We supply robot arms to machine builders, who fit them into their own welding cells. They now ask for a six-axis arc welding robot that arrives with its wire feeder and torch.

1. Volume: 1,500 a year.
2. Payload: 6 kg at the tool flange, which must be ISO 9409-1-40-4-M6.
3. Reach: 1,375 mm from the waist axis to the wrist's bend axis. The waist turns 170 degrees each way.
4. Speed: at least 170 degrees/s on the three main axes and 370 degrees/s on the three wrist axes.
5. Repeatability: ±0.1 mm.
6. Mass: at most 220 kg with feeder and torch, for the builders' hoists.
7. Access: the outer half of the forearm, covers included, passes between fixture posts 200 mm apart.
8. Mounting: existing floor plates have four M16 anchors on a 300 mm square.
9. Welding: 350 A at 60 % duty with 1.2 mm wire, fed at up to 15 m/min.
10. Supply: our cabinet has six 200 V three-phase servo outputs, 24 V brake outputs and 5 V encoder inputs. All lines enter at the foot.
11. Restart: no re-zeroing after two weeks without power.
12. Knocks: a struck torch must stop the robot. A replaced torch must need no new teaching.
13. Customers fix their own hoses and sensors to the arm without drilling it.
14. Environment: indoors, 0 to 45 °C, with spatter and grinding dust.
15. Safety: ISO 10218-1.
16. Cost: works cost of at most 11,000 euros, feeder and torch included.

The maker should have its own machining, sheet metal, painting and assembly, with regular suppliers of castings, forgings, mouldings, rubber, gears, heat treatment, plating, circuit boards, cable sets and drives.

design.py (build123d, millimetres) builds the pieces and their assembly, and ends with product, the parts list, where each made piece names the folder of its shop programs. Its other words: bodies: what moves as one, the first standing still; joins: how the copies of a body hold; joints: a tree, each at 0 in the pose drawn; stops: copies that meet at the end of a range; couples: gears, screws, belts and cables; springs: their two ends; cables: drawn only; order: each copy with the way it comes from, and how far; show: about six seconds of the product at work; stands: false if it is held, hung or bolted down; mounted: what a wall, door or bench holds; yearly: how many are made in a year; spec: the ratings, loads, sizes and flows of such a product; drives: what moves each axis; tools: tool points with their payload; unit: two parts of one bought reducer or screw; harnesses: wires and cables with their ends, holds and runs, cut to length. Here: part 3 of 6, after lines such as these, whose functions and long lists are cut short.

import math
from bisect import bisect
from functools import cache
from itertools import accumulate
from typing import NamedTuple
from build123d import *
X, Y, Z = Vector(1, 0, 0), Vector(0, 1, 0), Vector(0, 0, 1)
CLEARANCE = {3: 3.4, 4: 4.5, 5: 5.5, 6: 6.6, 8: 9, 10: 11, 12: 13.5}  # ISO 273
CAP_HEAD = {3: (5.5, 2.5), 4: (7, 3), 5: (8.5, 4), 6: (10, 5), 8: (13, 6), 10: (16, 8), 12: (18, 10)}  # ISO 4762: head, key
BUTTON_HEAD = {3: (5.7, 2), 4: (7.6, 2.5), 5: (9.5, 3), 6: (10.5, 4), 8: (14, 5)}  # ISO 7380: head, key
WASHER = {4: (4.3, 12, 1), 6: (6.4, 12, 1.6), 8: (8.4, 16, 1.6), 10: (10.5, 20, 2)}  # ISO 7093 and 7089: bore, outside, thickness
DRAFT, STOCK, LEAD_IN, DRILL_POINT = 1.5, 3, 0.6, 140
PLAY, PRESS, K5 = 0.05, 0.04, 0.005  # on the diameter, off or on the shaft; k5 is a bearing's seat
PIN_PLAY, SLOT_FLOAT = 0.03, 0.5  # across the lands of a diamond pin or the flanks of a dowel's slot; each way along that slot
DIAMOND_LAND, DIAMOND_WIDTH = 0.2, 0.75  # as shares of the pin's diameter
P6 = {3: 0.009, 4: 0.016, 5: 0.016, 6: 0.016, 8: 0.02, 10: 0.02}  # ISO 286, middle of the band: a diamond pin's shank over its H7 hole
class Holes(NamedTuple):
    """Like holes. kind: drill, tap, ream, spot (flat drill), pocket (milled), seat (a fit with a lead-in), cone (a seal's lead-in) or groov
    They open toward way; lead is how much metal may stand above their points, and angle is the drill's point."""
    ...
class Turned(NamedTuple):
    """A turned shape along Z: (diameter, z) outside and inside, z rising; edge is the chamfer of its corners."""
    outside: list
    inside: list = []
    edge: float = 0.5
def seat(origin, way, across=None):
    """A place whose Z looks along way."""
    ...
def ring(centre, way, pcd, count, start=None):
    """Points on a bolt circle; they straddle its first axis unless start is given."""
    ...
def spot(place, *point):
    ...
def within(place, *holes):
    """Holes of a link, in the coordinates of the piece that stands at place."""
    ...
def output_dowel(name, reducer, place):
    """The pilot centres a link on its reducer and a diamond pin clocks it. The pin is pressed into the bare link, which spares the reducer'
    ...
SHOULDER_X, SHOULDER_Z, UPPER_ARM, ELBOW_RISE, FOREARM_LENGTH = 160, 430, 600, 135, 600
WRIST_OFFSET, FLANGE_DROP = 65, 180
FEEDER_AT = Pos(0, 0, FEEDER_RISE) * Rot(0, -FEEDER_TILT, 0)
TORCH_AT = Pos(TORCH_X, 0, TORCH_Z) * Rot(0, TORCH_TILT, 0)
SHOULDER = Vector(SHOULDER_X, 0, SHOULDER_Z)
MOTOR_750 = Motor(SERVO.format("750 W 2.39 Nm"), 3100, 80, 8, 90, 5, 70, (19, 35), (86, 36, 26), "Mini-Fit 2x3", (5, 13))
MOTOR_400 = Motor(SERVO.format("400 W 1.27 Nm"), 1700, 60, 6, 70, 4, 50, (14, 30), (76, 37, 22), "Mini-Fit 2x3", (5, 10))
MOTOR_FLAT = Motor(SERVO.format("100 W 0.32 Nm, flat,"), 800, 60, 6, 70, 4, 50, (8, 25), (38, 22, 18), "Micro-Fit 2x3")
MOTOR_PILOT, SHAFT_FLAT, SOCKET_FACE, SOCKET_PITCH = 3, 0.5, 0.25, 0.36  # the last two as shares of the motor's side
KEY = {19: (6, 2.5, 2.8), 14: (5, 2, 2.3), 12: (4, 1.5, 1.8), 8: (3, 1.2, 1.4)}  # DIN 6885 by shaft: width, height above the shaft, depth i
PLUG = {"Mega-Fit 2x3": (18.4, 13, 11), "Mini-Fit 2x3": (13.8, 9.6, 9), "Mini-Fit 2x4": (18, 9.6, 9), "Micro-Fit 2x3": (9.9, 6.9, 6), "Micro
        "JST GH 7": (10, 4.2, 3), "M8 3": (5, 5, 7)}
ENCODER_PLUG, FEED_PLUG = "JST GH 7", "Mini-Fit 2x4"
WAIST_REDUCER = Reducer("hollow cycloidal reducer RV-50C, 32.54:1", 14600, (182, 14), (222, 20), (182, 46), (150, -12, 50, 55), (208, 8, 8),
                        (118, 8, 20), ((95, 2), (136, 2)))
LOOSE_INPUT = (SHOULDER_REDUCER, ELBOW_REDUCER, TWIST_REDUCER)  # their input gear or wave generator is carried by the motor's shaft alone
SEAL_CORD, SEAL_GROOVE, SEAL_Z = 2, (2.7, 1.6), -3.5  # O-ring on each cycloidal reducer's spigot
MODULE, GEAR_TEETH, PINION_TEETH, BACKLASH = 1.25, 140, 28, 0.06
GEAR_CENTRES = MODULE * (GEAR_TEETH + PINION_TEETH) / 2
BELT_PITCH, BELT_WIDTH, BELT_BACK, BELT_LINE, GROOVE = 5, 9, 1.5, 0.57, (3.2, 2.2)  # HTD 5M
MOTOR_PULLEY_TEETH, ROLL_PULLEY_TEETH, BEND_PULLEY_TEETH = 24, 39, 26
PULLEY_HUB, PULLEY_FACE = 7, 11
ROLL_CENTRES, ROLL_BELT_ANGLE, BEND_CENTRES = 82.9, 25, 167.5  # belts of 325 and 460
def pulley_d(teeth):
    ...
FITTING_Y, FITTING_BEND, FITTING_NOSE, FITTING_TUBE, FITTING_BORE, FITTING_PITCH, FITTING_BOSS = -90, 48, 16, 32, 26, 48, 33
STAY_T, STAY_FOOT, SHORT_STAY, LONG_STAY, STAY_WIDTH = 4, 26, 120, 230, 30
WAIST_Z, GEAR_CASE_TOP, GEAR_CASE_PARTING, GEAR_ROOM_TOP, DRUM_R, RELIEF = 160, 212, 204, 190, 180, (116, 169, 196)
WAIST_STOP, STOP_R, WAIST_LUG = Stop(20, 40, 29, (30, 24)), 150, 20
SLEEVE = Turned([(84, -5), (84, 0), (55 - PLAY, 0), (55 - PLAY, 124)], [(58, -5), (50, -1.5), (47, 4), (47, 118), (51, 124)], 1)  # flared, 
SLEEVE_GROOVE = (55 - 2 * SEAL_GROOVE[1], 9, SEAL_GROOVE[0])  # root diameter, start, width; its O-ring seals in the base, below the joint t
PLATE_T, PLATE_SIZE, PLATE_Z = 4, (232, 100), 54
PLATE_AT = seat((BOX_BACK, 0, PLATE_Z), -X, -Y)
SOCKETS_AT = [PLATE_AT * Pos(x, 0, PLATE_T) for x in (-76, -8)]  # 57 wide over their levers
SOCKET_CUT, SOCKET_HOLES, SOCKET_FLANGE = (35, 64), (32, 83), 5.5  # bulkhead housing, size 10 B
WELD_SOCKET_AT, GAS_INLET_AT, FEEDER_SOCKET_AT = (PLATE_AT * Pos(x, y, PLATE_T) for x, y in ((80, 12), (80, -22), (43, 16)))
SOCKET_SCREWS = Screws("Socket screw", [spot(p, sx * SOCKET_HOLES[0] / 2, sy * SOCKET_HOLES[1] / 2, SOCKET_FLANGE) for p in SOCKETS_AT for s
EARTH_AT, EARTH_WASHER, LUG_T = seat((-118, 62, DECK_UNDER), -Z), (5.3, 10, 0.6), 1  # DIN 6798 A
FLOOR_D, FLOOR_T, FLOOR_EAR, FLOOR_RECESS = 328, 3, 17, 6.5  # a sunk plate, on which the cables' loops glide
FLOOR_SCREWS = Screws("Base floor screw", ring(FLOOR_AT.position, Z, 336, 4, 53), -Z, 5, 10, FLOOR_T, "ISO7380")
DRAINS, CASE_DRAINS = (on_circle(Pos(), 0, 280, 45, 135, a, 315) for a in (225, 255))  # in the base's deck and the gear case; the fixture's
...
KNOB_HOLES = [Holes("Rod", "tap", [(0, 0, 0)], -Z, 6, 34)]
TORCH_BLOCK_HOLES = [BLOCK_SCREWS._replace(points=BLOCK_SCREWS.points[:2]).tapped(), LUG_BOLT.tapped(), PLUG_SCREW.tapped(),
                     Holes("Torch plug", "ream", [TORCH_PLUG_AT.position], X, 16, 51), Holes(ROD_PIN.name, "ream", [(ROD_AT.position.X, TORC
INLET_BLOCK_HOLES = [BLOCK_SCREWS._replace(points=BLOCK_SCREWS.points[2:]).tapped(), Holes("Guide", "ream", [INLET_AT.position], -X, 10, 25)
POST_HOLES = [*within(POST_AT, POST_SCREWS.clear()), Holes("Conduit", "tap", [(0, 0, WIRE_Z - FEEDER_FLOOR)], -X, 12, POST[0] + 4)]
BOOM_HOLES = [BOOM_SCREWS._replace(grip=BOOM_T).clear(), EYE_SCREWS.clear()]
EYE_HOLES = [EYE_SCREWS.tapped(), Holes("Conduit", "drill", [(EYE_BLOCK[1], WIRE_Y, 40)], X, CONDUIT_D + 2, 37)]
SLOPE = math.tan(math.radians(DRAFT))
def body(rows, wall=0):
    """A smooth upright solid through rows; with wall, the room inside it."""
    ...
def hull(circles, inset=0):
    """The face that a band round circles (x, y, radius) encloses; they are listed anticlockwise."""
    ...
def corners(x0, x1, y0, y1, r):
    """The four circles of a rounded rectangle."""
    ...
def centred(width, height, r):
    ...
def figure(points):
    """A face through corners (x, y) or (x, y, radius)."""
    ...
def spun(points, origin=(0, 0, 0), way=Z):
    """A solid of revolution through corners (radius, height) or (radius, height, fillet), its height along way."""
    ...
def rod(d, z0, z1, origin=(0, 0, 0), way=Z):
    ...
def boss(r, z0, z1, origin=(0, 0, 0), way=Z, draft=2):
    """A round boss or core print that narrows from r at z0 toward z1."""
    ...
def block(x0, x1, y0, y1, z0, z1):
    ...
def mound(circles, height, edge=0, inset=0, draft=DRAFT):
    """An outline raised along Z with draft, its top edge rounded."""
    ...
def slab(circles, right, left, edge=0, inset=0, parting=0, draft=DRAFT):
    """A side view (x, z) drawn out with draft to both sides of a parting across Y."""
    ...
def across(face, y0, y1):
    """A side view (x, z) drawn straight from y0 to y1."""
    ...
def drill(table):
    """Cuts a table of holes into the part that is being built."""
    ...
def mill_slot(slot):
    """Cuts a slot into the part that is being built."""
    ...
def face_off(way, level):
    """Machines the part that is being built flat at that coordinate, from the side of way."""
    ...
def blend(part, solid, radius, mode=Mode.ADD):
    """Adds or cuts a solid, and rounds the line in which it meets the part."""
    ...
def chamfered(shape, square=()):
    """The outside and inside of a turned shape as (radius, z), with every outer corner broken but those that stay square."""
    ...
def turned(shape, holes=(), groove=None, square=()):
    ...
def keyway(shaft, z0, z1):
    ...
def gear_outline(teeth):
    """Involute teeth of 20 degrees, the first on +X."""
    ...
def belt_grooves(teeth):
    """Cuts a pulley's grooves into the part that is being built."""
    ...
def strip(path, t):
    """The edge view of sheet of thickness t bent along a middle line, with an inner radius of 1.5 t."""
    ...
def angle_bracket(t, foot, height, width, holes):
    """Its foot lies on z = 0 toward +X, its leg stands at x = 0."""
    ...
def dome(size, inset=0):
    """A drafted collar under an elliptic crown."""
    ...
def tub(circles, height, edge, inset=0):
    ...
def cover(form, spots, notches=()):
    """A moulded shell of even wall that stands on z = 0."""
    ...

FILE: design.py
@cache
def gear_case_casting():
    low, high, room = WAIST_Z - STOCK, GEAR_CASE_TOP + STOCK, WAIST_REDUCER.back[0] / 2 - STOCK
    (inner, outer, roof), bore = RELIEF, GEAR_BEARING[1] / 2 - STOCK
    with BuildPart() as skin:
        add(spun([(0, high), (DRUM_R - 0.3, high), (DRUM_R, GEAR_CASE_PARTING), (DRUM_R - 1.5, low), (outer + 1, low), (outer - 0.5, roof, 5), (inner + 0.5, roof, 5), (inner - 1, low),
                  (room, low), (room - 1.5, GEAR_ROOM_TOP - STOCK, 4), (bore, GEAR_ROOM_TOP - STOCK), (bore - 1, GEAR_ROOM_TOP + 9, 3), (0, GEAR_ROOM_TOP + 9)]))
        hanging = seat((0, 0, roof + 2), -Z)
        add(hanging * mound([(-GEAR_CENTRES - 2, 0, 29)], roof + 2 - low, draft=2))  # round the pinion
        add(hanging * mound(corners(-outer - 7, -inner, -WAIST_LUG / 2, WAIST_LUG / 2, 4), roof + 2 - low, draft=2))  # the lug that meets the waist's buffer
        add([boss(10, STOCK + 1, -5, p + Z * GEAR_CASE_TOP, draft=10) for p in CASE_DRAINS], mode=Mode.SUBTRACT)
    return skin.part


def make_gear_case():
    with BuildPart() as part:
        add(gear_case_casting())
        face_off(-Z, WAIST_Z)
        face_off(Z, GEAR_CASE_TOP)
        drill(GEAR_CASE_HOLES + GEAR_CASE_DRAINS)
    return part.part


@cache
def turret_casting():
    right, left = BARREL_RIGHT - STOCK, BARREL_LEFT + STOCK
    back, middle, level = tuple(HATCH_AT.position)
    with BuildPart() as skin:
        add(body(TURRET_ROWS))
        blend(skin, spun([(0, 190), (DRUM_R, 190), (DRUM_R, TURRET_RIM, 10), (40, TURRET_RIM + 15), (0, TURRET_RIM + 15)]), 5)
        add(slab(corners(-300, 300, GEAR_CASE_TOP - 5.5, TURRET_TOP + 5, 10), -200, 200, draft=1.1), mode=Mode.INTERSECT)
        add(spun([(0, right), (BARREL_R + right * SLOPE, right), (BARREL_R, 0), (BARREL_R - left * SLOPE, left), (0, left)], SHOULDER, Y))
        add(slab(corners(back - 5, -100, level - HATCH[1] / 2 - 4, level + HATCH[1] / 2 + 4, 6), middle - HATCH[0] / 2 - 2, middle + HATCH[0] / 2 + 2, 3))
        for place in (HARNESS_OUT_AT, LEAD_OUT_AT):
            add(boss(FITTING_BOSS + 1, -40, STOCK, place.position, -Y))
        add([boss(STOP_BOSS + 1, -33, STOCK, p.position, -Y) for p in SHOULDER_STOPS_AT])
    prints = [slab(corners(-153, 104, 160, TURRET_FLOOR + 12, 10), -45, 48, 8),
              slab(corners(back - 45, -120, level - HATCH_WINDOW[1] / 2, level + HATCH_WINDOW[1] / 2, 14), middle - HATCH_WINDOW[0] / 2, middle + HATCH_WINDOW[0] / 2, 10),
              boss(BARREL_BORE + 2, 60, left + 45, SHOULDER, Y),
              spun([(0, 0), (44, 0), (44, -35), (72, -35), (70, right - 35), (0, right - 35)], SHOULDER, Y)]
    with BuildPart() as core:
        add(body(TURRET_ROWS, TURRET_WALL))
        add(block(back + 10, 300, -100, 200, TURRET_FLOOR, TURRET_ROOF), mode=Mode.INTERSECT)
        add(boss(BARREL_R - 2, right, SHOULDER_MOTOR_Y + STOCK, SHOULDER, Y), mode=Mode.SUBTRACT)
        for place in SHOULDER_STOPS_AT:  # each stop is tied to the reducer's seat
            ends = [(p.X, -p.Z, STOP_BOSS - 1) for p in (place.position, (place.position + SHOULDER) / 2)]
            add(seat(Y * right, Y) * mound(ends, STOCK + SHOULDER_STOP.sunk + 7, 4, draft=2), mode=Mode.SUBTRACT)
        add(spun([(0, SHOULDER_MOTOR_Y + STOCK), (BARREL_R - 9, SHOULDER_MOTOR_Y + STOCK, 5), (BARREL_R - 11, 68, 5), (0, 68)], SHOULDER, Y))
        for place in (HARNESS_OUT_AT, LEAD_OUT_AT):
            add(spun([(0, BOSS_END_WALL), (BOSS_HOLLOW_R, BOSS_END_WALL, 6), (BOSS_HOLLOW_R + 1, 45), (0, 45)], place.position, Y))
        add(prints)
    return skin.part, core.part, prints


def make_turret():
    skin, core, _ = turret_casting()
    back, _, level = tuple(HATCH_AT.position)
    with BuildPart() as part:
        add(skin)
        add(core, mode=Mode.SUBTRACT)
        face_off(-Z, GEAR_CASE_TOP)
        add(across(hull(corners(-200, TURRET_LAND, TURRET_TOP, TURRET_TOP + 30, 10)), -100, 100), mode=Mode.SUBTRACT)
        add(block(back - 10, back, -100, 100, level - HATCH[1] / 2 - 6, TURRET_TOP + 20), mode=Mode.SUBTRACT)
        drill(TURRET_HOLES + TURRET_PORTS)
        mill_slot(TURRET_SLOT)
    return part.part


def arm_hub(hub, z):
    """A hub of the upper arm, and its hollow."""
    r, rim, bore, floor = hub
    face = ARM_OUTER - STOCK - 1
    outside = [(0, rim), (r - (rim - ARM_PARTING) * SLOPE, rim, 2), (r, ARM_PARTING), (r + (face - ARM_PARTING) * SLOPE, face, 16), (0, face)]
    return spun(outside, (0, 0, z), Y), spun([(0, rim + 1), (bore + 1, rim + 1), (bore - 0.5, floor, 5), (0, floor)], (0, 0, z), Y)


@cache
def upper_arm_casting():
    hubs, hollows = zip(arm_hub(LOWER_HUB, 0), arm_hub(UPPER_HUB, UPPER_ARM))
    with BuildPart() as skin:
        add(body(ARM_ROWS))
        for hub in hubs:
            blend(skin, hub, 8)
        add(seat(Y * (ARM_INNER - 4), Y, -X) * mound(corners(*ARM_LUG, 6), LOWER_HUB[1] - ARM_INNER + 3.5, 2))
        add(list(hollows), mode=Mode.SUBTRACT)
    prints = [boss(30, -ARM_WALL - 2, 45, (0, ARM_OUTER, z), -Y) for z in ARM_WINDOWS]
    with BuildPart() as core:
        add(slab(corners(*ARM_ROOM, 30), ARM_OUTER + ARM_WALL, ARM_INNER - ARM_WALL, 10, parting=ARM_PARTING))
        add([boss(14, -4, 20, p, -Y) for p in ARM_SPARE_SCREWS.points], mode=Mode.SUBTRACT)
        add(prints)
    return skin.part, core.part, prints


def make_upper_arm():
    skin, core, _ = upper_arm_casting()
    with BuildPart() as part:
        add(skin)
        add(core, mode=Mode.SUBTRACT)
        face_off(-Y, ARM_OUTER)
        drill(ARM_HOLES + ARM_ZEROS)
    return part.part


@cache
def elbow_housing_casting():
    right, left = ELBOW_SIDES
    nose = (0, 0, ELBOW_RISE)
    with BuildPart() as skin:
        add(slab(corners(ELBOW_BACK - 5, ELBOW_FRONT, ELBOW_CREASE, ELBOW_TOP + 40, 20), right, left, 13))
        blend(skin, slab(CHEEK, right + 1, CHEEK_LEFT, 12), 8)
        blend(skin, spun([(0, 128), (NOSE_R, 128), (NOSE_R - 1, NOSE_X + 2 * STOCK), (0, NOSE_X + 2 * STOCK)], nose, X), 4)
        add(slab(corners(-300, NOSE_X + STOCK + 0.5, -200, ELBOW_TOP + 5, 10), -100, 100), mode=Mode.INTERSECT)
        add(boss(CHEEK[0][2] - 2, -20, STOCK, ELBOW_AT.position, -Y))
        add(boss(ELBOW_DOME[0] + 4, -10, STOCK, ELBOW_DOME_AT.position, Y))
        add(seat(HARNESS_IN_AT.position + Y * 30, -Y) * mound([(0, 0, FITTING_BOSS + 1), (14, -58, 10)], 30 + STOCK, draft=2))
        add(boss(STOP_BOSS + 1, -32, STOCK, ELBOW_STOP_AT.position, -Y))
        for x, z, *size in ELBOW_PADS:
            add(seat((x, left - 1, z), Y) * mound(centred(*size, 6), 3, 1, draft=10))
    x0, x1, y0, y1 = TOP_WINDOW
    z0, z1, v0, v1 = BACK_WINDOW
    prints = [slab(corners(x0, x1, 230, ELBOW_TOP + 45, 12), y0, y1, 8), slab(corners(ELBOW_BACK - 45, -90, z0, z1, 12), v0, v1, 8),
              boss(ELBOW_MOUTH + 1, 50, 120, way=Y), boss(11.5, -36, 25, HARNESS_IN_AT.position, -Y, DRAFT),
              spun([(0, 0), (32, 0), (32, -44), (62, -44), (60, -110), (0, -110)], way=Y),
              spun([(0, 120), (39, 120), (39, ROLL_X + STOCK), (53, ROLL_X + STOCK), (53, 210), (0, 214)], nose, X)]
    with BuildPart() as core:
        add(slab(corners(ELBOW_BACK + 11, ELBOW_FRONT - ELBOW_WALL, ELBOW_CREASE + ELBOW_WALL, ELBOW_TOP - 16, 13), right + ELBOW_WALL, left - ELBOW_WALL, 7))
        add(slab(CHEEK, right + ELBOW_WALL + 2, CHEEK_LEFT - ELBOW_WALL - 1, 6, ELBOW_WALL + 1))
        add(boss(CHEEK[0][2] + 1, right, ELBOW_MOTOR_Y + STOCK, way=Y), mode=Mode.SUBTRACT)
        add(rod(2 * NOSE_R - 8, 131, 180, nose, X), mode=Mode.SUBTRACT)
        add(boss(STOP_BOSS, 0, ELBOW_STOP.sunk + 8, ELBOW_STOP_AT.position, Y), mode=Mode.SUBTRACT)
        add(prints)
    return skin.part, core.part, prints


def make_elbow_housing():
    skin, core, _ = elbow_housing_casting()
    with BuildPart() as part:
        add(skin)
        add(core, mode=Mode.SUBTRACT)
        face_off(Z, ELBOW_TOP)
        face_off(-X, ELBOW_BACK)
        face_off(X, NOSE_X)
        face_off(-Y, FITTING_Y)
        drill(ELBOW_HOLES + ELBOW_PORTS)
    return part.part


@cache
def forearm_tube_casting():
    start, end = TUBE_START - STOCK, TUBE_END + STOCK
    with BuildPart() as skin:
        with BuildSketch():
            with BuildLine():
                Polyline((TUBE_START + 20, TUBE_R - 3), (TUBE_START + 16, TUBE_R), (start - 2, TUBE_R), (start - 2, 0), (end + 2, 0), (end + 2, TUBE_R), (TUBE_END - 12, TUBE_R), (TUBE_END - 16, TUBE_R - 4))
                ThreePointArc((TUBE_END - 16, TUBE_R - 4), ((start + end) / 2, TUBE_WAIST), (TUBE_START + 20, TUBE_R - 3))
            make_face()
        revolve(axis=Axis.X)
        add(TUBE_PAD_AT * Pos(0, 0, -8) * mound(centred(*TUBE_PAD, 6), 8, 1, draft=3))
        add(slab(corners(start - 1, end + 1, -100, 100, 5), -70, 70), mode=Mode.INTERSECT)
    way = WIRE_WAY / 2 - STOCK
    prints = [spun([(0, start - 38), (way, start - 35), (way, end + 35), (0, end + 38)], way=X)]
    with BuildPart() as core:
        add(spun([(0, TUBE_START + 17), (TUBE_ROOM + 4, TUBE_START + 17, 6), (TUBE_ROOM, (start + end) / 2, 200), (TUBE_ROOM + 3, TUBE_END - 16, 6), (0, TUBE_END - 16)], way=X))
        add(prints)
    return skin.part, core.part, prints


def make_forearm_tube():
    skin, core, _ = forearm_tube_casting()
    with BuildPart() as part:
        add(skin)
        add(core, mode=Mode.SUBTRACT)
        face_off(-X, TUBE_START)
        face_off(X, TUBE_END)
        drill([*TUBE_HOLES, TUBE_BACK_FACE, *TUBE_PORTS])
    return part.part


def fork_outline(r):
    half = (FOREARM_LENGTH - FORK_TAIL) / 2
    return [(-half, 0, r), (half, 0, r)]


@cache
def fork_casting():
    side, start = FORK_SIDE + STOCK, TUBE_END - FORK_SPIGOT[1] - 2
    motor_x = BEND_MOTOR_AT.position.X
    with BuildPart() as skin:
        add(slab([(FORK_TAIL, 0, FORK_R), (FOREARM_LENGTH, 0, FORK_R)], -side, side))
        blend(skin, spun([(0, start - 3), (TUBE_R, start), (TUBE_R, TUBE_END + 12, 2), (TUBE_R - 5, TUBE_END + 17, 6), (TUBE_R - 5, FORK_TAIL + 20), (0, FORK_TAIL + 20)], way=X), 4)
        for place in FORK_COVERS_AT:
            add(place * Pos(0, 0, STOCK + 1) * Rot(180, 0, 0) * mound(fork_outline(FORK_RECESS + 0.5), FORK_SIDE - FORK_SEAT + 1.5, 3, draft=3), mode=Mode.SUBTRACT)
    prints = [slab(corners(FORK_THROAT, FOREARM_LENGTH + 90, -90, 90, 10), -FORK_GAP, FORK_GAP),
              spun([(0, start - 38), (WIRE_WAY / 2 - STOCK, start - 35), (WIRE_WAY / 2 - STOCK, 360), (0, 360)], way=X),
              slab(corners(motor_x - 36, motor_x + 35, -33.5, 33.5, 15), -side - 20, side + 20)]
    with BuildPart() as core:
        add(spun([(0, FORK_WALL_X + 2), (FORK_RECESS, FORK_WALL_X + 2, 5), (FORK_RECESS - 2, FORK_THROAT - 7, 4), (FORK_PLUG / 2, FORK_THROAT - 7), (FORK_PLUG / 2, 490), (0, 490)], way=X))
        add(prints)
    return skin.part, core.part, prints

def make_fork():
    skin, core, _ = fork_casting()
    r, length = FORK_SPIGOT[0] / 2 - PLAY / 2, FORK_SPIGOT[1] + FORK_RELIEF
    with BuildPart() as part:
        add(skin)
        add(core, mode=Mode.SUBTRACT)
        face_off(Y, FORK_SIDE)
        face_off(-Y, -FORK_SIDE)
        face_off(-X, TUBE_END - FORK_SPIGOT[1])
        add(spun([(r, 0), (80, 0), (80, length), (r - LEAD_IN, length), (r, length - LEAD_IN)], (TUBE_END + FORK_RELIEF, 0, 0), -X), mode=Mode.SUBTRACT)
        drill([*FORK_HOLES, FORK_BACK_FACE])
    return part.part


@cache
def wrist_body_casting():
    low, high, cheek, axis = WRIST_BOTTOM - STOCK, WRIST_TOP + STOCK, WRIST_CHEEK + STOCK, (WRIST_OFFSET, 0, 0)
    with BuildPart() as skin:
        add(spun([(0, low - 2), (WRIST_RING, low - 2), (WRIST_RING, WRIST_BOTTOM + 5, 2), (WRIST_R, WRIST_BOTTOM + 9, 3), (WRIST_R, high + 2), (0, high + 2)], axis))
        blend(skin, slab(WRIST_WEB, -38, 38, 14), 5)
        blend(skin, spun([(0, -cheek), (38, -cheek), (39.5, 0), (38, cheek), (0, cheek)], way=Y), 3)
        add(slab(corners(-150, 150, low - 1, high + 1, 5), -60, 60), mode=Mode.INTERSECT)
    bore = WRIST_BORE / 2 - 2
    prints = [spun([(0, low - 33), (bore, low - 30), (bore, high + 30), (0, high + 33)], axis), boss(18, -14, cheek + 30, way=-Y, draft=DRAFT)]
    with BuildPart() as core:
        add(prints[0])
        add(slab([(4, 2, 13), (50, 12, 17)], -22, 14, 5))  # the wires' way from the pivot to the motor
        add(prints[1])
    return skin.part, core.part, prints


def make_wrist_body():
    skin, core, _ = wrist_body_casting()
    with BuildPart() as part:
        add(skin)
        add(core, mode=Mode.SUBTRACT)
        face_off(Y, WRIST_CHEEK)
        face_off(-Y, -WRIST_CHEEK)
        face_off(-Z, WRIST_BOTTOM)
        face_off(Z, WRIST_TOP)
        drill(WRIST_HOLES)
    return part.part


# ================================================================ moulded covers
def shoulder_dome_form(inset):
    return dome(SHOULDER_DOME, inset)


def elbow_dome_form(inset):
    return dome(ELBOW_DOME, inset)


def turret_cover_form(inset):
    return tub(centred(*HATCH[:2], 16), HATCH[2], 10, inset)


def battery_cover_form(inset):
    return tub(centred(*BATTERY_BOX[:2], 9), BATTERY_BOX[2], 5, inset)


def arm_cover_form(inset):
    return tub(centred(*ARM_COVER[:2], 26), ARM_COVER[2], 20, inset)


def fork_cover_form(inset):
    return tub(fork_outline(FORK_COVER[0]), FORK_COVER[1], 14, inset)


def wrist_cap_form(inset):
    return tub([(0, 0, WRIST_CAP[0])], *WRIST_CAP[1:], inset)


def notch(x, y, width, height):
    """A doorway for a cable in a cover's wall."""
    return Pos(x, y, -1) * mound(centred(width, 30, 8), height + 1, 4, draft=5)


def battery_cover_notches():
    return [notch(BATTERY_AT.position.X - BATTERY_WAY[0], -BATTERY_BOX[1] / 2, 18, 18)]


def arm_cover_notches():
    return [notch(-ARM_COVER_AT.position.X, s * ARM_COVER[1] / 2, 46, 31) for s in (-1, 1)]


def make_shoulder_dome():
    return cover(shoulder_dome_form, SHOULDER_DOME_SPOTS)


def make_elbow_dome():
    return cover(elbow_dome_form, ELBOW_DOME_SPOTS)


def make_turret_cover():
    return cover(turret_cover_form, HATCH_SPOTS)


def make_battery_cover():
    return cover(battery_cover_form, BATTERY_SPOTS, battery_cover_notches())


def make_arm_cover():
    return cover(arm_cover_form, ARM_COVER_SPOTS, arm_cover_notches())


def make_fork_cover():
    return cover(fork_cover_form, FORK_COVER_SPOTS)


def make_wrist_cap():
    return cover(wrist_cap_form, WRIST_CAP_SPOTS)


# ================================================================ turned pieces
def make_cable_sleeve():
    return turned(SLEEVE, SLEEVE_HOLES, SLEEVE_GROOVE)


def bore_of(shape):
    inside = chamfered(shape)[1]
    return spun([(0, inside[0][1]), *inside, (0, inside[-1][1])])


def make_centre_gear():
    (_, low), (_, high), *_ = GEAR.outside
    hub = [(r, z) for r, z in chamfered(GEAR)[0] if r < GEAR_BEARING[1] / 2]
    with BuildPart() as part:
        extrude(Pos(0, 0, low) * gear_outline(GEAR_TEETH), high - low, Z)
        add(spun([(0, high), *hub, (0, GEAR_HUB_TOP)]))
        add(bore_of(GEAR), mode=Mode.SUBTRACT)
        drill(GEAR_HOLES)
    return part.part


def make_waist_pinion():
    (hub, start), (_, low), _, (_, high) = PINION.outside
    with BuildPart() as part:
        add(rod(hub, start, low))
        chamfer(part.edges().sort_by(Axis.Z)[0], PINION.edge)
        extrude(Pos(0, 0, low) * gear_outline(PINION_TEETH), high - low, Z)
        add([bore_of(PINION), keyway(MOTOR_750.shaft[0], start, high)], mode=Mode.SUBTRACT)
    return part.part


def make_roll_pulley():
    with BuildPart() as part:
        add(turned(ROLL_PULLEY, ROLL_PULLEY_HOLES))
        belt_grooves(ROLL_PULLEY_TEETH)
    return part.part


def make_bend_pulley():
    with BuildPart() as part:
        add(turned(BEND_PULLEY, BEND_PULLEY_HOLES))
        belt_grooves(BEND_PULLEY_TEETH)
    return part.part


def make_waist_stop_post():
    return turned(WAIST_STOP.post(), WAIST_STOP.puller())


def make_stop_post():
    return turned(SHOULDER_STOP.post(), SHOULDER_STOP.puller())


def make_elbow_stop_post():
    return turned(ELBOW_STOP.post(), ELBOW_STOP.puller())


def make_wrist_pivot():
    return turned(PIVOT, PIVOT_HOLES)


def make_wire_guard():
    """Keeps the wrist's wires off the roll reducer's fast hollow shaft."""
    return turned(GUARD)


def make_twist_adapter():
    return turned(ADAPTER, ADAPTER_HOLES)


def make_wrist_nose():
    return turned(NOSE, NOSE_HOLES)


def make_flange_hub():
    return turned(HUB, HUB_HOLES)


def make_tool_flange():
    return turned(FLANGE, FLANGE_HOLES)


def make_torch_body():
    return turned(TORCH_BODY, TORCH_BODY_HOLES, TORCH_GROOVE)


def make_torch_insulator():
    with BuildPart() as part:
        add(turned(TORCH_SLEEVE))
        mill_slot(TORCH_KEYWAY)
    return part.part


def make_tip_holder():
    return turned(TIP_HOLDER, TIP_HOLDER_HOLES)


def make_gas_nozzle():
    return turned(NOZZLE, NOZZLE_HOLES)


def make_feed_roll():
    with BuildPart() as part:
        add(turned(FEED_ROLL._replace(outside=[FEED_ROLL.outside[0], *((2 * r, z) for r, z in FEED_VEE), FEED_ROLL.outside[1]]), square=FEED_VEE))
        add(keyway(12, 0, 50), mode=Mode.SUBTRACT)
    return part.part


def make_lever_pin():
    return turned(LEVER_PIN, LEVER_PIN_HOLES)


def make_pressure_roll_pin():
    return turned(ROLL_PIN, ROLL_PIN_HOLES)


def make_pressure_knob():
    return turned(KNOB, KNOB_HOLES)


def make_spring_seat():
    return turned(SPRING_SEAT)


def make_inlet_guide():
    return turned(INLET_GUIDE)


def neck_tube(outside, bore, start=0):
    first, last = NECK_RUNS
    with BuildPart() as part:
        with BuildLine(Plane.XZ):
            straight = Line((0, start), (0, first))
            bend = JernArc(straight @ 1, straight % 1, NECK_BEND, -NECK_ANGLE)
            Line(bend @ 1, bend @ 1 + (bend % 1) * last)
        with BuildSketch(Plane.XY.offset(start)):
            Circle(outside / 2)
            Circle(bore / 2, mode=Mode.SUBTRACT)
        sweep()
    return part.part


def make_torch_neck():
    with BuildPart() as part:
        add(neck_tube(NECK_D, NECK_D - 2 * NECK_WALL))
        drill(NECK_HOLES)
    return part.part


# ================================================================ milled pieces
def make_lifting_block():
    with BuildPart() as part:
        with BuildSketch():
            RectangleRounded(*LIFT_BLOCK[:2], 8)
        extrude(amount=LIFT_BLOCK[2])
        drill(LIFT_HOLES)
    return part.part


def make_tool_plate():
    with BuildPart() as part:
        extrude(hull(TOOL_PLATE), -TOOL_PLATE_T)
        add(rod(TOOL_SPIGOT[0] - PLAY, 0, TOOL_SPIGOT[1]))
        chamfer(part.edges().sort_by(Axis.Z)[-1], LEAD_IN)
        drill(TOOL_PLATE_HOLES)
    return part.part


def holder_outline():
    """The holder's arm sweeps from under the tool plate down to the top of the shock sensor."""
    def on_pad(x, z, r):
        p = spot(TORCH_AT, SENSOR_X + x, 0, SENSOR_TOP + z)
        return p.X, p.Z, r
    root = TOOL_PLATE[1][0]
    return figure([(root - 14, -TOOL_PLATE_T), (root - 14, -36, 8), (root + 2, -40, 12), on_pad(-26, 0, 8), on_pad(22, 0, 2),
                   on_pad(22, HOLDER_PAD, 6), on_pad(-14, HOLDER_PAD, 12), (root + 16, -28, 12), (root + 14, -TOOL_PLATE_T)])


def make_holder_arm():
    with BuildPart() as part:
        extrude(Plane.XZ * holder_outline(), HOLDER_WIDTH / 2, both=True)
        drill(HOLDER_HOLES)
    return part.part


def make_torch_clamp():
    with BuildPart() as part:
        extrude(hull(CLAMP_OUTLINE), CLAMP_T / 2, both=True)
        drill(CLAMP_HOLES)
        add(block(0, 40, -CLAMP_SLIT / 2, CLAMP_SLIT / 2, -CLAMP_T, CLAMP_T), mode=Mode.SUBTRACT)
    return part.part


def make_feeder_insulator():
    with BuildPart() as part:
        extrude(Pos(0, 0, FEEDER_PLATE_T) * hull(corners(*INSULATOR, 4)), INSULATOR_T)
        drill(INSULATOR_HOLES)
    return part.part


def make_feeder_frame():
    with BuildPart() as part:
        add(across(figure(FRAME_OUTLINE), FRAME_BACK, FRAME_FACE))
        drill(FRAME_HOLES)
    return part.part


def make_pressure_lever():
    with BuildPart() as part:
        add(across(figure(LEVER_OUTLINE), LEVER_Y, LEVER_Y + LEVER_T))
        drill(LEVER_HOLES)
        mill_slot(LEVER_FORK)
    return part.part


def drilled_bar(size, holes):
    with BuildPart() as part:
        add(block(*size))
        drill(holes)
    return part.part


def make_torch_block():
    with BuildPart() as part:
        add(drilled_bar(TORCH_BLOCK, TORCH_BLOCK_HOLES))
        mill_slot(ROD_SLOT)
    return part.part


def make_inlet_block():
    return drilled_bar(INLET_BLOCK, INLET_BLOCK_HOLES)


def make_conduit_eye():
    return drilled_bar(EYE_BLOCK, EYE_HOLES)


# ================================================================ sheet metal and the board
def make_connector_plate():
    with BuildPart() as part:
        with BuildSketch():
            RectangleRounded(*PLATE_SIZE, 6)
            for place, d in ((WELD_SOCKET_AT, 24), (GAS_INLET_AT, 12), (FEEDER_SOCKET_AT, 20)):
                with Locations(tuple((PLATE_AT.inverse() * place).position)[:2]):
                    Circle(d / 2 + 0.2, mode=Mode.SUBTRACT)
            with Locations(*(tuple((PLATE_AT.inverse() * p).position)[:2] for p in SOCKETS_AT)):
                RectangleRounded(*SOCKET_CUT, 2, mode=Mode.SUBTRACT)
        extrude(amount=PLATE_T)
        drill(PLATE_HOLES)
    return part.part


def make_base_floor():
    with BuildPart() as part:
        with BuildSketch():
            Circle(FLOOR_D / 2)
            with Locations(*((p.X, p.Y) for p in FLOOR_SCREWS.points)):
                Circle(FLOOR_EAR / 2)
        extrude(amount=FLOOR_T)
        drill(FLOOR_HOLES)
    return part.part


def make_short_stay():
    return angle_bracket(STAY_T, STAY_FOOT, SHORT_STAY, STAY_WIDTH, SHORT_STAY_HOLES)


def make_long_stay():
    return angle_bracket(STAY_T, STAY_FOOT, LONG_STAY, STAY_WIDTH, LONG_STAY_HOLES)


def make_conduit_post():
    return angle_bracket(*POST, POST_HOLES)


def make_battery_bracket():
    centre, _, level = tuple(BATTERY_AT.position)
    floor = TURRET_TOP - level + PLATE_T / 2
    with BuildPart() as part:
        with BuildSketch():
            RectangleRounded(*BATTERY_BOX[:2], 9)
        extrude(amount=-PLATE_T)
        leg = strip([(0, -PLATE_T / 2), (floor, -PLATE_T / 2), (floor, 30)], PLATE_T)
        extrude(Plane.YZ.offset(centre - BATTERY_LEG[1]) * leg, BATTERY_LEG[1] - BATTERY_LEG[0])
        drill(BATTERY_BRACKET_HOLES)
    return part.part


def make_roll_motor_bracket():
    feet = within(ROLL_MOTOR_AT, ROLL_BRACKET_SCREWS.clear())
    _, top, reach = tuple(feet[0].points[0])
    top, middle = top + PLATE_T / 2, ROLL_PLATE_T + PLATE_T / 2
    with BuildPart() as part:
        extrude(Pos(0, 0, ROLL_PLATE_T) * figure(ROLL_BRACKET), PLATE_T)
        extrude(Plane.YZ * strip([(-30, middle), (top, middle), (top, reach + 8)], PLATE_T), 20, both=True)
        add(rod(46, 0, 3 * PLATE_T), mode=Mode.SUBTRACT)  # the pulley passes
        drill(ROLL_BRACKET_HOLES + feet)
    return part.part


def make_roll_motor_plate():
    with BuildPart() as part:
        with BuildSketch():
            add(figure(ROLL_PLATE))
            Circle(MOTOR_400.pilot / 2 + 0.15, mode=Mode.SUBTRACT)
            with Locations(*ROLL_PLATE_SPOTS):
                SlotCenterToCenter(2 * ROLL_TAKE_UP, CLEARANCE[6], rotation=90 - ROLL_BELT_ANGLE, mode=Mode.SUBTRACT)
            with Locations(ROLL_PLATE_EYE):
                Circle(2.5, mode=Mode.SUBTRACT)
        extrude(amount=ROLL_PLATE_T)
        drill(ROLL_PLATE_HOLES)
    return part.part


def make_bend_motor_plate():
    with BuildPart() as part:
        with BuildSketch():
            Circle(BEND_PLATE[0] / 2)
            with Locations((BEND_MOTOR_AT.position.X - FORK_TAIL, 0)):
                Circle(MOTOR_FLAT.pilot / 2 + 0.15, mode=Mode.SUBTRACT)
            with Locations(*((p.X, p.Y) for p in within(BEND_PLATE_AT, BEND_PLATE_SCREWS.clear())[0].points)):
                SlotCenterToCenter(4, CLEARANCE[4], mode=Mode.SUBTRACT)  # to tension the belt
        extrude(amount=BEND_PLATE[1])
        drill(BEND_PLATE_HOLES)
    return part.part


def make_elbow_back_cover():
    with BuildPart() as part:
        with BuildSketch():
            RectangleRounded(*BACK_COVER, 8)
            with Locations(tuple((BACK_COVER_AT.inverse() * GLAND_AT).position)[:2]):
                Circle(8.2, mode=Mode.SUBTRACT)  # gland M16
        extrude(amount=PLATE_T)
        drill(BACK_COVER_HOLES)
    return part.part


def channel(x0, x1, y0, y1, top, depth):
    """Sheet with both long edges bent down."""
    half = TABLE_T / 2
    path = [(y0 + half, top - depth), (y0 + half, top - half), (y1 - half, top - half), (y1 - half, top - depth)]
    return Solid.extrude(Plane.YZ.offset(x0) * strip(path, TABLE_T), X * (x1 - x0))


def make_feeder_table():
    x0, x1, y0, y1 = TABLE
    half, relief = TABLE_T / 2, 4 * TABLE_T
    with BuildPart() as part:
        add(channel(x0, x1 - relief, y0, y1, TABLE_T, TABLE_SKIRT))
        add(across(strip([(0, half), (x1 - half, half), (x1 - half, TABLE_T - TABLE_LIP)], TABLE_T), y0 + relief, y1 - relief))
        fillet([e for e in part.edges() if abs(e.length - TABLE_T) < 0.01 and e.center().Z < -relief], 8)
        drill(TABLE_HOLES)
    return part.part


def make_feeder_wedge():
    x0, x1, y0, y1 = WEDGE
    feet = [spot(FEEDER_AT.inverse(), x, 0, ELBOW_TOP + TABLE_T) for x in WEDGE_FOOT]
    with BuildPart() as part:
        add(channel(x0 - 50, x1 + 50, y0, y1, 0, 150))
        side = figure([(x0, 1), (x0, -4 * TABLE_T), *((p.X, p.Z) for p in feet), (x1, -4 * TABLE_T), (x1, 1)])
        add(across(side, y0 - 1, y1 + 1), mode=Mode.INTERSECT)
        drill(WEDGE_HOLES)
    return part.part


def make_feeder_plate():
    with BuildPart() as part:
        extrude(hull(corners(*FEEDER_PLATE, 6)), FEEDER_PLATE_T)
        drill(FEEDER_PLATE_HOLES)
    return part.part


def make_conduit_boom():
    with BuildPart() as part:
        add(across(strip(BOOM_PATH, BOOM_T), *BOOM_Y))
        drill(BOOM_HOLES)
    return part.part


def make_battery_board():
    with BuildPart() as part:
        with BuildSketch():
            Rectangle(*BOARD[:2])
            with Locations(*BOARD_SPOTS):
                Circle(1.6, mode=Mode.SUBTRACT)
            with Locations(*CELL_SPOTS), Locations(*CELL_PEGS):
                Circle(CELL_PEG_D / 2, mode=Mode.SUBTRACT)
        extrude(amount=BOARD[2])
    return part.part


# ================================================================ bought units
def motor_section(motor):
    """The square body, its corners cut back to let the screws by."""
    diagonal = motor.pcd - CAP_HEAD[motor.screw][0] - 1.5
    with BuildSketch(mode=Mode.PRIVATE) as outline:
        Rectangle(motor.side, motor.side)
        Rectangle(diagonal, diagonal, rotation=45, mode=Mode.INTERSECT)
    return outline.sketch


def rotor_form(motor, gap=0):
    """Shaft, magnet drum, brake disc and a thin end pin; with a gap, the room they turn in."""
    stator, brake, _ = motor.lengths
    journal, drum, end = motor.shaft[0] / 2 + 1.5 + bool(gap) * PLAY / 2, 0.26 * motor.side + gap, -stator - brake - 5 - gap
    points = [(r, 5 if motor.thread else 3) for r in (0, journal)]
    for r, top, bottom in ((drum, -motor.flange - 5, 8 - stator), (drum + 3, -stator - 5, -stator - 8)):
        points += [(journal, top + gap / 5), (r, top + gap / 5), (r, bottom - gap / 5), (journal, bottom - gap / 5)]
    return spun([*points, (journal, end + 8), (2 + gap, end + 8), (2 + gap, end), (0, end)])

def shaft_form(d, z0, z1, hub=False, flat=False):
    """A shaft end with its key or flat toward +X; for a hub, the bore that takes it."""
    if flat:
        return rod(d, z0, z1).cut(block(d / 2 - SHAFT_FLAT, d, -d, d, z0 - 1, z1 + 1))
    width, height, _ = KEY[d]
    return rod(d, z0, z1).fuse(keyway(d, z0, z1) if hub else block(0, d / 2 + height, -width / 2, width / 2, z0 + 2, z1 - 1))


def socket_place(motor, which):
    """The mouth of a motor's power (-1) or encoder (1) socket."""
    return seat((SOCKET_FACE * motor.side, which * SOCKET_PITCH * motor.side / 2, motor.lengths[2] * 0.4 - sum(motor.lengths)), X)


def plug_room(plug):
    w, h, deep = PLUG[plug]
    return rod(w + 0.4, -deep, 1) if plug[:2] == "M8" else block(-w / 2 - 0.2, w / 2 + 0.2, -h / 2 - 0.2, h / 2 + 0.2, -deep, 1)


def make_stator(motor):
    with BuildPart() as part:
        with BuildSketch():
            Rectangle(motor.side, motor.side)
            Circle(motor.pcd / 2 + motor.screw + 0.5, mode=Mode.INTERSECT)
            with PolarLocations(motor.pcd / 2, 4, 45):
                Circle(CLEARANCE[motor.screw] / 2, mode=Mode.SUBTRACT)
        extrude(amount=-motor.flange)
        extrude(motor_section(motor), -motor.lengths[0])
        add(rod(motor.pilot - PLAY, 0, MOTOR_PILOT))
        add(rotor_form(motor, 0.5), mode=Mode.SUBTRACT)
    return part.part


def make_rotor(motor):
    d, length = motor.shaft
    with BuildPart() as part:
        add(rotor_form(motor))
        add(shaft_form(d, 5 if motor.thread else 3, length, flat=not motor.thread))
        if motor.thread:
            add(rod(motor.thread[0], length - motor.thread[1], length), mode=Mode.SUBTRACT)
    return part.part


def make_brake(motor):
    with BuildPart() as part:
        extrude(Pos(0, 0, -motor.lengths[0]) * motor_section(motor), -motor.lengths[1])
        add(rotor_form(motor, 0.5), mode=Mode.SUBTRACT)
    return part.part


def make_encoder(motor):
    half = min(0.42 * motor.side, 34)
    with BuildPart() as part:
        extrude(Pos(0, 0, -sum(motor.lengths)) * hull(corners(-half, SOCKET_FACE * motor.side, -half, half, 3)), motor.lengths[2])
        extrude(motor_section(motor), -sum(motor.lengths), mode=Mode.INTERSECT)
        add(rotor_form(motor, 0.5), mode=Mode.SUBTRACT)
        for which, plug in ((-1, motor.plug), (1, ENCODER_PLUG)):
            add(socket_place(motor, which) * plug_room(plug), mode=Mode.SUBTRACT)
    return part.part


def races(reducer, gap=0):
    """The rooms of the main bearings, half in the case and half in the output."""
    size, r = reducer.bearings[0] / 2 + gap, reducer.output[0] / 2
    return [spun([(r - size, z - size), (r + size, z - size), (r + size, z + size), (r - size, z + size)]) for z in reducer.bearings[1:]]


def input_form(reducer, gap=0):
    d, start, end, cam = reducer.input
    if cam < d:  # an input gear: a shank with a sun gear on its end
        return rod(d + gap, start - gap, end - 12 + gap).fuse(rod(cam + gap, start, end + gap))
    return rod(d + gap, start - gap, end + gap).fuse(rod(cam + gap, 3 - gap, 12 + gap))


def input_room(reducer):
    """A loose input comes in from the motor's side."""
    _, start, _, cam = reducer.input
    return input_form(reducer, 1).fuse(rod(cam + 1, start, 13)) if reducer in LOOSE_INPUT else input_form(reducer, PLAY)


def make_reducer_case(reducer):
    (spigot, back), (flange, t), (barrel, end), (bore, start, *_) = reducer.back, reducer.flange, reducer.body, reducer.output
    pcd, count, screw = reducer.case_bolts
    with BuildPart() as part:
        add([rod(spigot - PLAY, -back, 0), rod(flange, 0, t), rod(barrel - PLAY, t, end)])
        add([rod(bore + 1, start - 0.5, end), input_room(reducer), *races(reducer)], mode=Mode.SUBTRACT)
        add([rod(CLEARANCE[screw], 0, t, p) for p in ring((0, 0, 0), Z, pcd, count)], mode=Mode.SUBTRACT)
        if "cycloidal" in reducer.name:
            low, high = SEAL_Z - SEAL_GROOVE[0] / 2, SEAL_Z + SEAL_GROOVE[0] / 2
            add(rod(spigot + 1, low, high).cut(rod(spigot - 2 * SEAL_GROOVE[1], low, high)), mode=Mode.SUBTRACT)
    return part.part


def output_threads(reducer):
    pcd, count, screw = reducer.output_bolts
    return Holes("Output", "tap", ring((0, 0, reducer.output[2]), Z, pcd, count), Z, screw, 2 * screw + 1)


def bought_threads(*tables):
    """Cuts the tapped and reamed holes of a bought unit into the part that is being built."""
    add([rod(h.d, -h.depth, 0, p, h.way) for h in tables for p in h.points], mode=Mode.SUBTRACT)


def make_reducer_output(reducer, *ways):
    d, start, face, bore = reducer.output
    with BuildPart() as part:
        add(rod(d - PLAY, start, face))
        add([rod(bore, reducer.input[2], face), input_room(reducer), *races(reducer, PLAY / 2)], mode=Mode.SUBTRACT)
        bought_threads(output_threads(reducer), output_dowel("Dowel", reducer, Pos()).reamed(-1))
        drill(ways)
    return part.part


def make_main_bearing(reducer):
    size, r = reducer.bearings[0], reducer.output[0] / 2
    with BuildPart() as part:
        with BuildSketch(Plane.XZ):
            with Locations((r, 0)):
                Rectangle(size, size)
        revolve(axis=Axis.Z)
    return part.part


def make_reducer_input(reducer, bore=None, flat=False, threads=()):
    d, start, *_ = reducer.input
    with BuildPart() as part:
        add(input_form(reducer))
        if bore:
            add(bore, mode=Mode.SUBTRACT)
        if flat:
            add(block(d / 2 - SHAFT_FLAT, d, -d, d, start, start + 16.5), mode=Mode.SUBTRACT)
        if threads:
            bought_threads(*threads)
    return part.part


def pulley_thread(motor):
    return Holes("Set screw", "tap", [(motor.shaft[0] / 2 + (8 if motor.thread else 6), 0, -PULLEY_HUB / 2)], X, 4, 7.5)


def make_motor_pulley(motor):
    d, bore, hub = pulley_d(MOTOR_PULLEY_TEETH), motor.shaft[0], 2 * pulley_thread(motor).points[0][0]
    with BuildPart() as part:
        add(rod(d, 0, PULLEY_FACE))
        belt_grooves(MOTOR_PULLEY_TEETH)
        add([rod(d + 5, -1, 0), rod(d + 5, PULLEY_FACE, PULLEY_FACE + 1), rod(hub, -PULLEY_HUB, -1)])
        add(shaft_form(bore, -10, 20, hub=True) if motor.thread else rod(bore, -10, 20), mode=Mode.SUBTRACT)
        bought_threads(pulley_thread(motor))
    return part.part


def make_belt(teeth, centres):
    """Its back, without the teeth"""
    wheels = [(0, 0, pulley_d(teeth) / 2), (centres, 0, pulley_d(MOTOR_PULLEY_TEETH) / 2)]
    with BuildPart() as part:
        with BuildSketch(Plane.XY.offset((PULLEY_FACE - BELT_WIDTH) / 2)):
            add(hull(wheels, -BELT_BACK))
            add(hull(wheels), mode=Mode.SUBTRACT)
        extrude(amount=BELT_WIDTH)
    return part.part


@cache
def make_screw(standard, d, length):
    across_flats = {"ISO4762": CAP_HEAD, "ISO7380": BUTTON_HEAD}.get(standard, {d: (d, d / 2)})
    (head, key), high = across_flats[d], {"ISO4762": d, "ISO7380": 0.55 * d}.get(standard, 0)
    crown = {"ISO4762": [(head / 2, 0), (head / 2, 0.9 * d), (0.45 * head, d)], "ISO7380": [(head / 2, 0), (head / 2, 0.15 * high), (0.45 * head, 0.4 * high), (0.24 * head, high)]}
    with BuildPart() as part:
        add(spun([(0, -length), (0.4 * d, -length), (d / 2, 0.1 * d - length), (d / 2, 0), *crown.get(standard, []), (0, high)]))
        with BuildSketch(Plane.XY.offset(high)):
            RegularPolygon(key / 2, 6, major_radius=False)
        extrude(amount=-0.55 * (high or d), mode=Mode.SUBTRACT)
    return part.part


def make_captive_screw(d, length):
    _, outside, t = WASHER[d]
    with BuildPart() as part:
        add([make_screw("ISO4762", d, length), rod(outside, -t, 0)])
    return part.part


def make_diamond_pin(d, length):
    """Its round half stands on z = 0; its free half bears on two lands, toward +Y and -Y."""
    r, land, corner = (d - PIN_PLAY) / 2, DIAMOND_LAND * d / 2, DIAMOND_WIDTH * d / 2
    edge = math.sqrt(r ** 2 - land ** 2)
    with BuildPart() as part:
        with BuildSketch():
            Circle((d + P6[d]) / 2)
        extrude(amount=length / 2)
        with BuildSketch(Plane.XY.offset(length / 2)):
            with BuildLine():
                for s in (1, -1):
                    Polyline((s * land, -s * edge), (s * corner, 0), (s * land, s * edge))
                    ThreePointArc((s * land, s * edge), (0, s * r), (-s * land, s * edge))
            make_face()
        extrude(amount=length / 2)
        add(spun([(r - LEAD_IN, length), (r + 1, length - LEAD_IN - 1), (r + 1, length)]), mode=Mode.SUBTRACT)
    return part.part


def make_ring(bore, outside, height):
    """Washers, seals, buffers, bearing rings, standoffs and the spring: a plain ring on z = 0."""
    with BuildPart() as part:
        with BuildSketch():
            Circle(outside / 2)
            if bore:
                Circle(bore / 2, mode=Mode.SUBTRACT)
        extrude(amount=height)
    return part.part


def make_pressure_spring():
    return make_ring(SPRING["outer"] - 2 * SPRING["wire"], SPRING["outer"], SPRING["fitted_length"])


def make_pressure_rod():
    eye, wide = ROD_EYE
    with BuildPart() as part:
        add([rod(6, 0, ROD_LENGTH), rod(eye, -wide / 2, wide / 2, way=Y)])
        add(rod(ROD_PIN.d + PLAY, -wide, wide, way=Y), mode=Mode.SUBTRACT)
    return part.part


def make_buffer(stop):
    return make_ring(stop.d + 0.15, *stop.sleeve)


def make_fuse_holder():
    """Its tab lies on z = 0, and its body hangs toward -Y."""
    with BuildPart() as part:
        with BuildSketch():
            add(hull([(0, -14, 5), (0, 0, 5)]))
            Circle(CLEARANCE[4] / 2, mode=Mode.SUBTRACT)
        extrude(amount=LUG_T)
        extrude(hull(corners(-6, 6, -42, -8, 2)), 12)
    return part.part


def make_gas_diffuser():
    return turned(DIFFUSER, [Holes("Gas", "spot", [p + Z * 38], p.normalized(), 2, 3) for p in ring((0, 0, 0), Z, 16, 6)])


def make_bearing_ring(size, outer):
    bore, outside, width = size
    split = bore + 0.32 * (outside - bore)
    return make_ring(split + 0.1, outside, width) if outer else make_ring(bore, split, width)


def make_o_ring(bore, cord=SEAL_CORD):
    with BuildPart() as part:
        Torus((bore + cord) / 2, cord / 2)
    return part.part


def make_grease_nipple():
    with BuildPart() as part:
        add(spun([(0, -5), (3, -5), (3, 4), (2.2, 6), (2.2, 8), (3.3, 9.5), (2.2, 12), (0, 12)]))
        with BuildSketch(Plane.XY.offset(0.5)):
            RegularPolygon(3.5, 6, major_radius=False)
        extrude(amount=3)
    return part.part


def make_eye_bolt():
    """DIN 580 M12."""
    with BuildPart() as part:
        add(spun([(0, -20), (6, -20), (6, 0), (15, 0), (15, 4), (8, 10), (0, 10)]))
        with Locations((0, 0, 28)):
            Torus(21, 6, rotation=(90, 0, 0))
    return part.part


def make_cable_clamp(bore, height):
    """A cushioned clamp on a foot; the cable runs along X."""
    with BuildPart() as part:
        with BuildSketch():
            RectangleRounded(36, 12, 3)
            with Locations((-13, 0), (13, 0)):
                Circle(CLEARANCE[4] / 2, mode=Mode.SUBTRACT)
        extrude(amount=2)
        add([block(-7, 7, -4, 4, 2, height), rod(bore + 5, -7, 7, (0, 0, height), X)])
        add(rod(bore, -8, 8, (0, 0, height), X), mode=Mode.SUBTRACT)
    return part.part


def make_cable_fitting(plane, grip):
    """A flanged quarter bend that rises along Z and opens toward +X, in a gland that grips the bundle."""
    reach = FITTING_Y - plane
    with BuildPart() as part:
        with BuildLine(Plane.XZ):
            FilletPolyline((0, 0), (0, reach), (FITTING_BEND + 2, reach), radius=FITTING_BEND)
        with BuildSketch():
            Circle(FITTING_TUBE / 2)
            Circle(FITTING_BORE / 2, mode=Mode.SUBTRACT)
        sweep()
        with BuildSketch():
            add(hull([(0, -FITTING_PITCH / 2, 7), (0, 0, 19), (0, FITTING_PITCH / 2, 7), (0, 0, 19)]))
            Circle(FITTING_BORE / 2, mode=Mode.SUBTRACT)
            with GridLocations(0, FITTING_PITCH, 1, 2):
                Circle(CLEARANCE[5] / 2, mode=Mode.SUBTRACT)
        extrude(amount=5)
        add(spun([(FITTING_BORE / 2, 1), (18, 1), (18, FITTING_NOSE - 4), (14, FITTING_NOSE), (grip / 2, FITTING_NOSE), (grip / 2, 6)], (FITTING_BEND, 0, reach), X))
    return part.part


def make_bulkhead(thread, bore, head, front, back, floor=0):
    """A fitting through a panel whose outer face is z = 0: hexagon, nose and threaded tail."""
    with BuildPart() as part:
        with BuildSketch():
            RegularPolygon(head / 2, 6, major_radius=False)
        extrude(amount=5)
        add([rod(thread, -back, 0), rod(head - 2, 5, front)])
        add(rod(bore, floor - back, front), mode=Mode.SUBTRACT)
    return part.part


def make_nut(thread, head, height, seat_z=0):
    with BuildPart() as part:
        with BuildSketch(Plane.XY.offset(seat_z)):
            RegularPolygon(head / 2, 6, major_radius=False)
            Circle(thread / 2, mode=Mode.SUBTRACT)
        extrude(amount=height)
    return part.part


def make_lock_nut(thread, head):
    return make_nut(thread, head, -5, -PLATE_T)


def make_multipole_socket():
    with BuildPart() as part:
        with BuildSketch():
            RectangleRounded(43, 93, 4)
            with GridLocations(*SOCKET_HOLES, 2, 2):
                Circle(CLEARANCE[4] / 2, mode=Mode.SUBTRACT)
        extrude(amount=SOCKET_SCREWS.grip)
        with BuildSketch():
            RectangleRounded(43, 73, 5)
        extrude(amount=28)
        add(block(-18, 18, -33, 33, 14, 28), mode=Mode.SUBTRACT)
        add(block(-16.5, 16.5, -29, 29, -12, 24))
        for side in (-1, 1):  # the two locking levers, shut
            cheek = Plane.YZ.offset(-28.5) * hull([(side * 18, 16, 5), (side * 39, 38, 5)])
            add([Solid.extrude(cheek, X * 57).cut(block(-25, 25, -39, 39, 0, 50)), *(rod(6, 20, 26, (0, side * 18, 16), way) for way in (X, -X))])
        with BuildSketch(Plane.XY.offset(24)):
            with GridLocations(5, 7.5, 6, 7):
                Rectangle(2.5, 2.5)
        extrude(amount=-6, mode=Mode.SUBTRACT)
    return part.part


def make_grommet(bore, hole, wall):
    """A rubber plug with a flange on z = 0."""
    with BuildPart() as part:
        add([rod(hole + 6, 0, 2), rod(hole + 0.4, -wall, 0)])
        add(rod(bore, -wall, 2), mode=Mode.SUBTRACT)
    return part.part


def make_blanking_plug(hole, wall):
    """Its bead snaps in behind the wall."""
    r = hole / 2
    with BuildPart() as part:
        add(spun([(0, 2), (r + 3, 2), (r + 3, 0), (r, 0), (r, -wall), (r + 0.7, -wall), (r - 0.5, -wall - 3), (r - 3, -wall - 3), (r - 3, -1), (0, -1)]))
    return part.part


def make_shock_sensor():
    with BuildPart() as part:
        add(spun([(0, CLAMP_T / 2), (SENSOR_D / 2, CLAMP_T / 2), (SENSOR_D / 2, 32, 2), (0, 32)], (SENSOR_X, 0, 0)))
        add(block(SENSOR_X - 33, SENSOR_X - 20, -8, 8, 14, 28))
        bought_threads(SENSOR_FOOT_SCREWS.tapped(), SENSOR_FOOT_DOWELS.reamed(-1))
    return part.part


def make_shock_sensor_boot():
    with BuildPart() as part:
        add(spun([(0, 32), (20, 32), (22, 37), (17, 41), (21, 46), (16, 51), (19, 55), (19, SENSOR_TOP), (0, SENSOR_TOP)], (SENSOR_X, 0, 0)))
        bought_threads(SENSOR_TOP_SCREWS.tapped(), SENSOR_TOP_DOWELS.reamed(-1))
    return part.part


def make_neck_sleeve():
    """Insulates the live neck from the torch body to the tip holder."""
    return neck_tube(NECK_D + 2, NECK_D, NECK_START - TORCH_BODY.outside[0][1])


def make_contact_tip():
    return turned(Turned([(6, 28), (6, 36), (8, 36), (8, TIP_END - 10), (5, TIP_END)], [(1.4, 28), (1.4, TIP_END)], 0.2))


def with_ports(shape, *ports):
    with BuildPart() as part:
        add(turned(shape))
        add(list(ports), mode=Mode.SUBTRACT)
    return part.part


def make_cable_grip():
    end = 24 + GRIP_LENGTH
    d, tip, face = CABLE_THREAD
    skirt = spun([(0, 0), (11.5, 0), (11.5, 33), (11.05, 34.5), (11.05, face), (0, face)]).cut(rod(d, tip, face))  # wider at the set screws, which the O-ring passes
    return with_ports(Turned([(35, 25), (35, 70), (32, 76), (26, end)], [(6, 25), (6, end - 10), (TORCH_CABLE_D, end - 10), (TORCH_CABLE_D, end)]),
                      skirt, GRIP_SOCKET_AT * plug_room("M8 3"), *(rod(h.d, -h.depth, 0, h.points[0], h.way) for h in GRIP_THREADS))


def make_cable_plug():
    """The gas has a way of its own into the cable's hose, and meets the wire only in the torch."""
    return with_ports(Turned([(5, -70), (7, -62), (7, -52), (16 - PLAY, -48), (16 - PLAY, 0), (28, 0), (28, 14)], [(3, -70), (3, 14)]), GAS_PORT_AT * rod(3.5, -7, 1), rod(4, 4, 14, GAS_WAY))


def make_cable_sleeve_end():
    end = SLEEVE_LENGTH
    return with_ports(Turned([(32, 14), (38, 24), (38, 100), (33, 112), (28, end)], [(6, 14), (6, end - 10), (TORCH_CABLE_D, end - 10), (TORCH_CABLE_D, end)]),
                      SLEEVE_SOCKET_AT * plug_room("M8 3"), rod(4, 14, end, GAS_WAY))


def make_conduit_coupling():
    return turned(Turned([(12, -11), (12, 0), (22, 0), (22, 14), (17, 17), (17, 34)], [(4, -11), (4, 24), (CONDUIT_D, 24), (CONDUIT_D, 34)]))
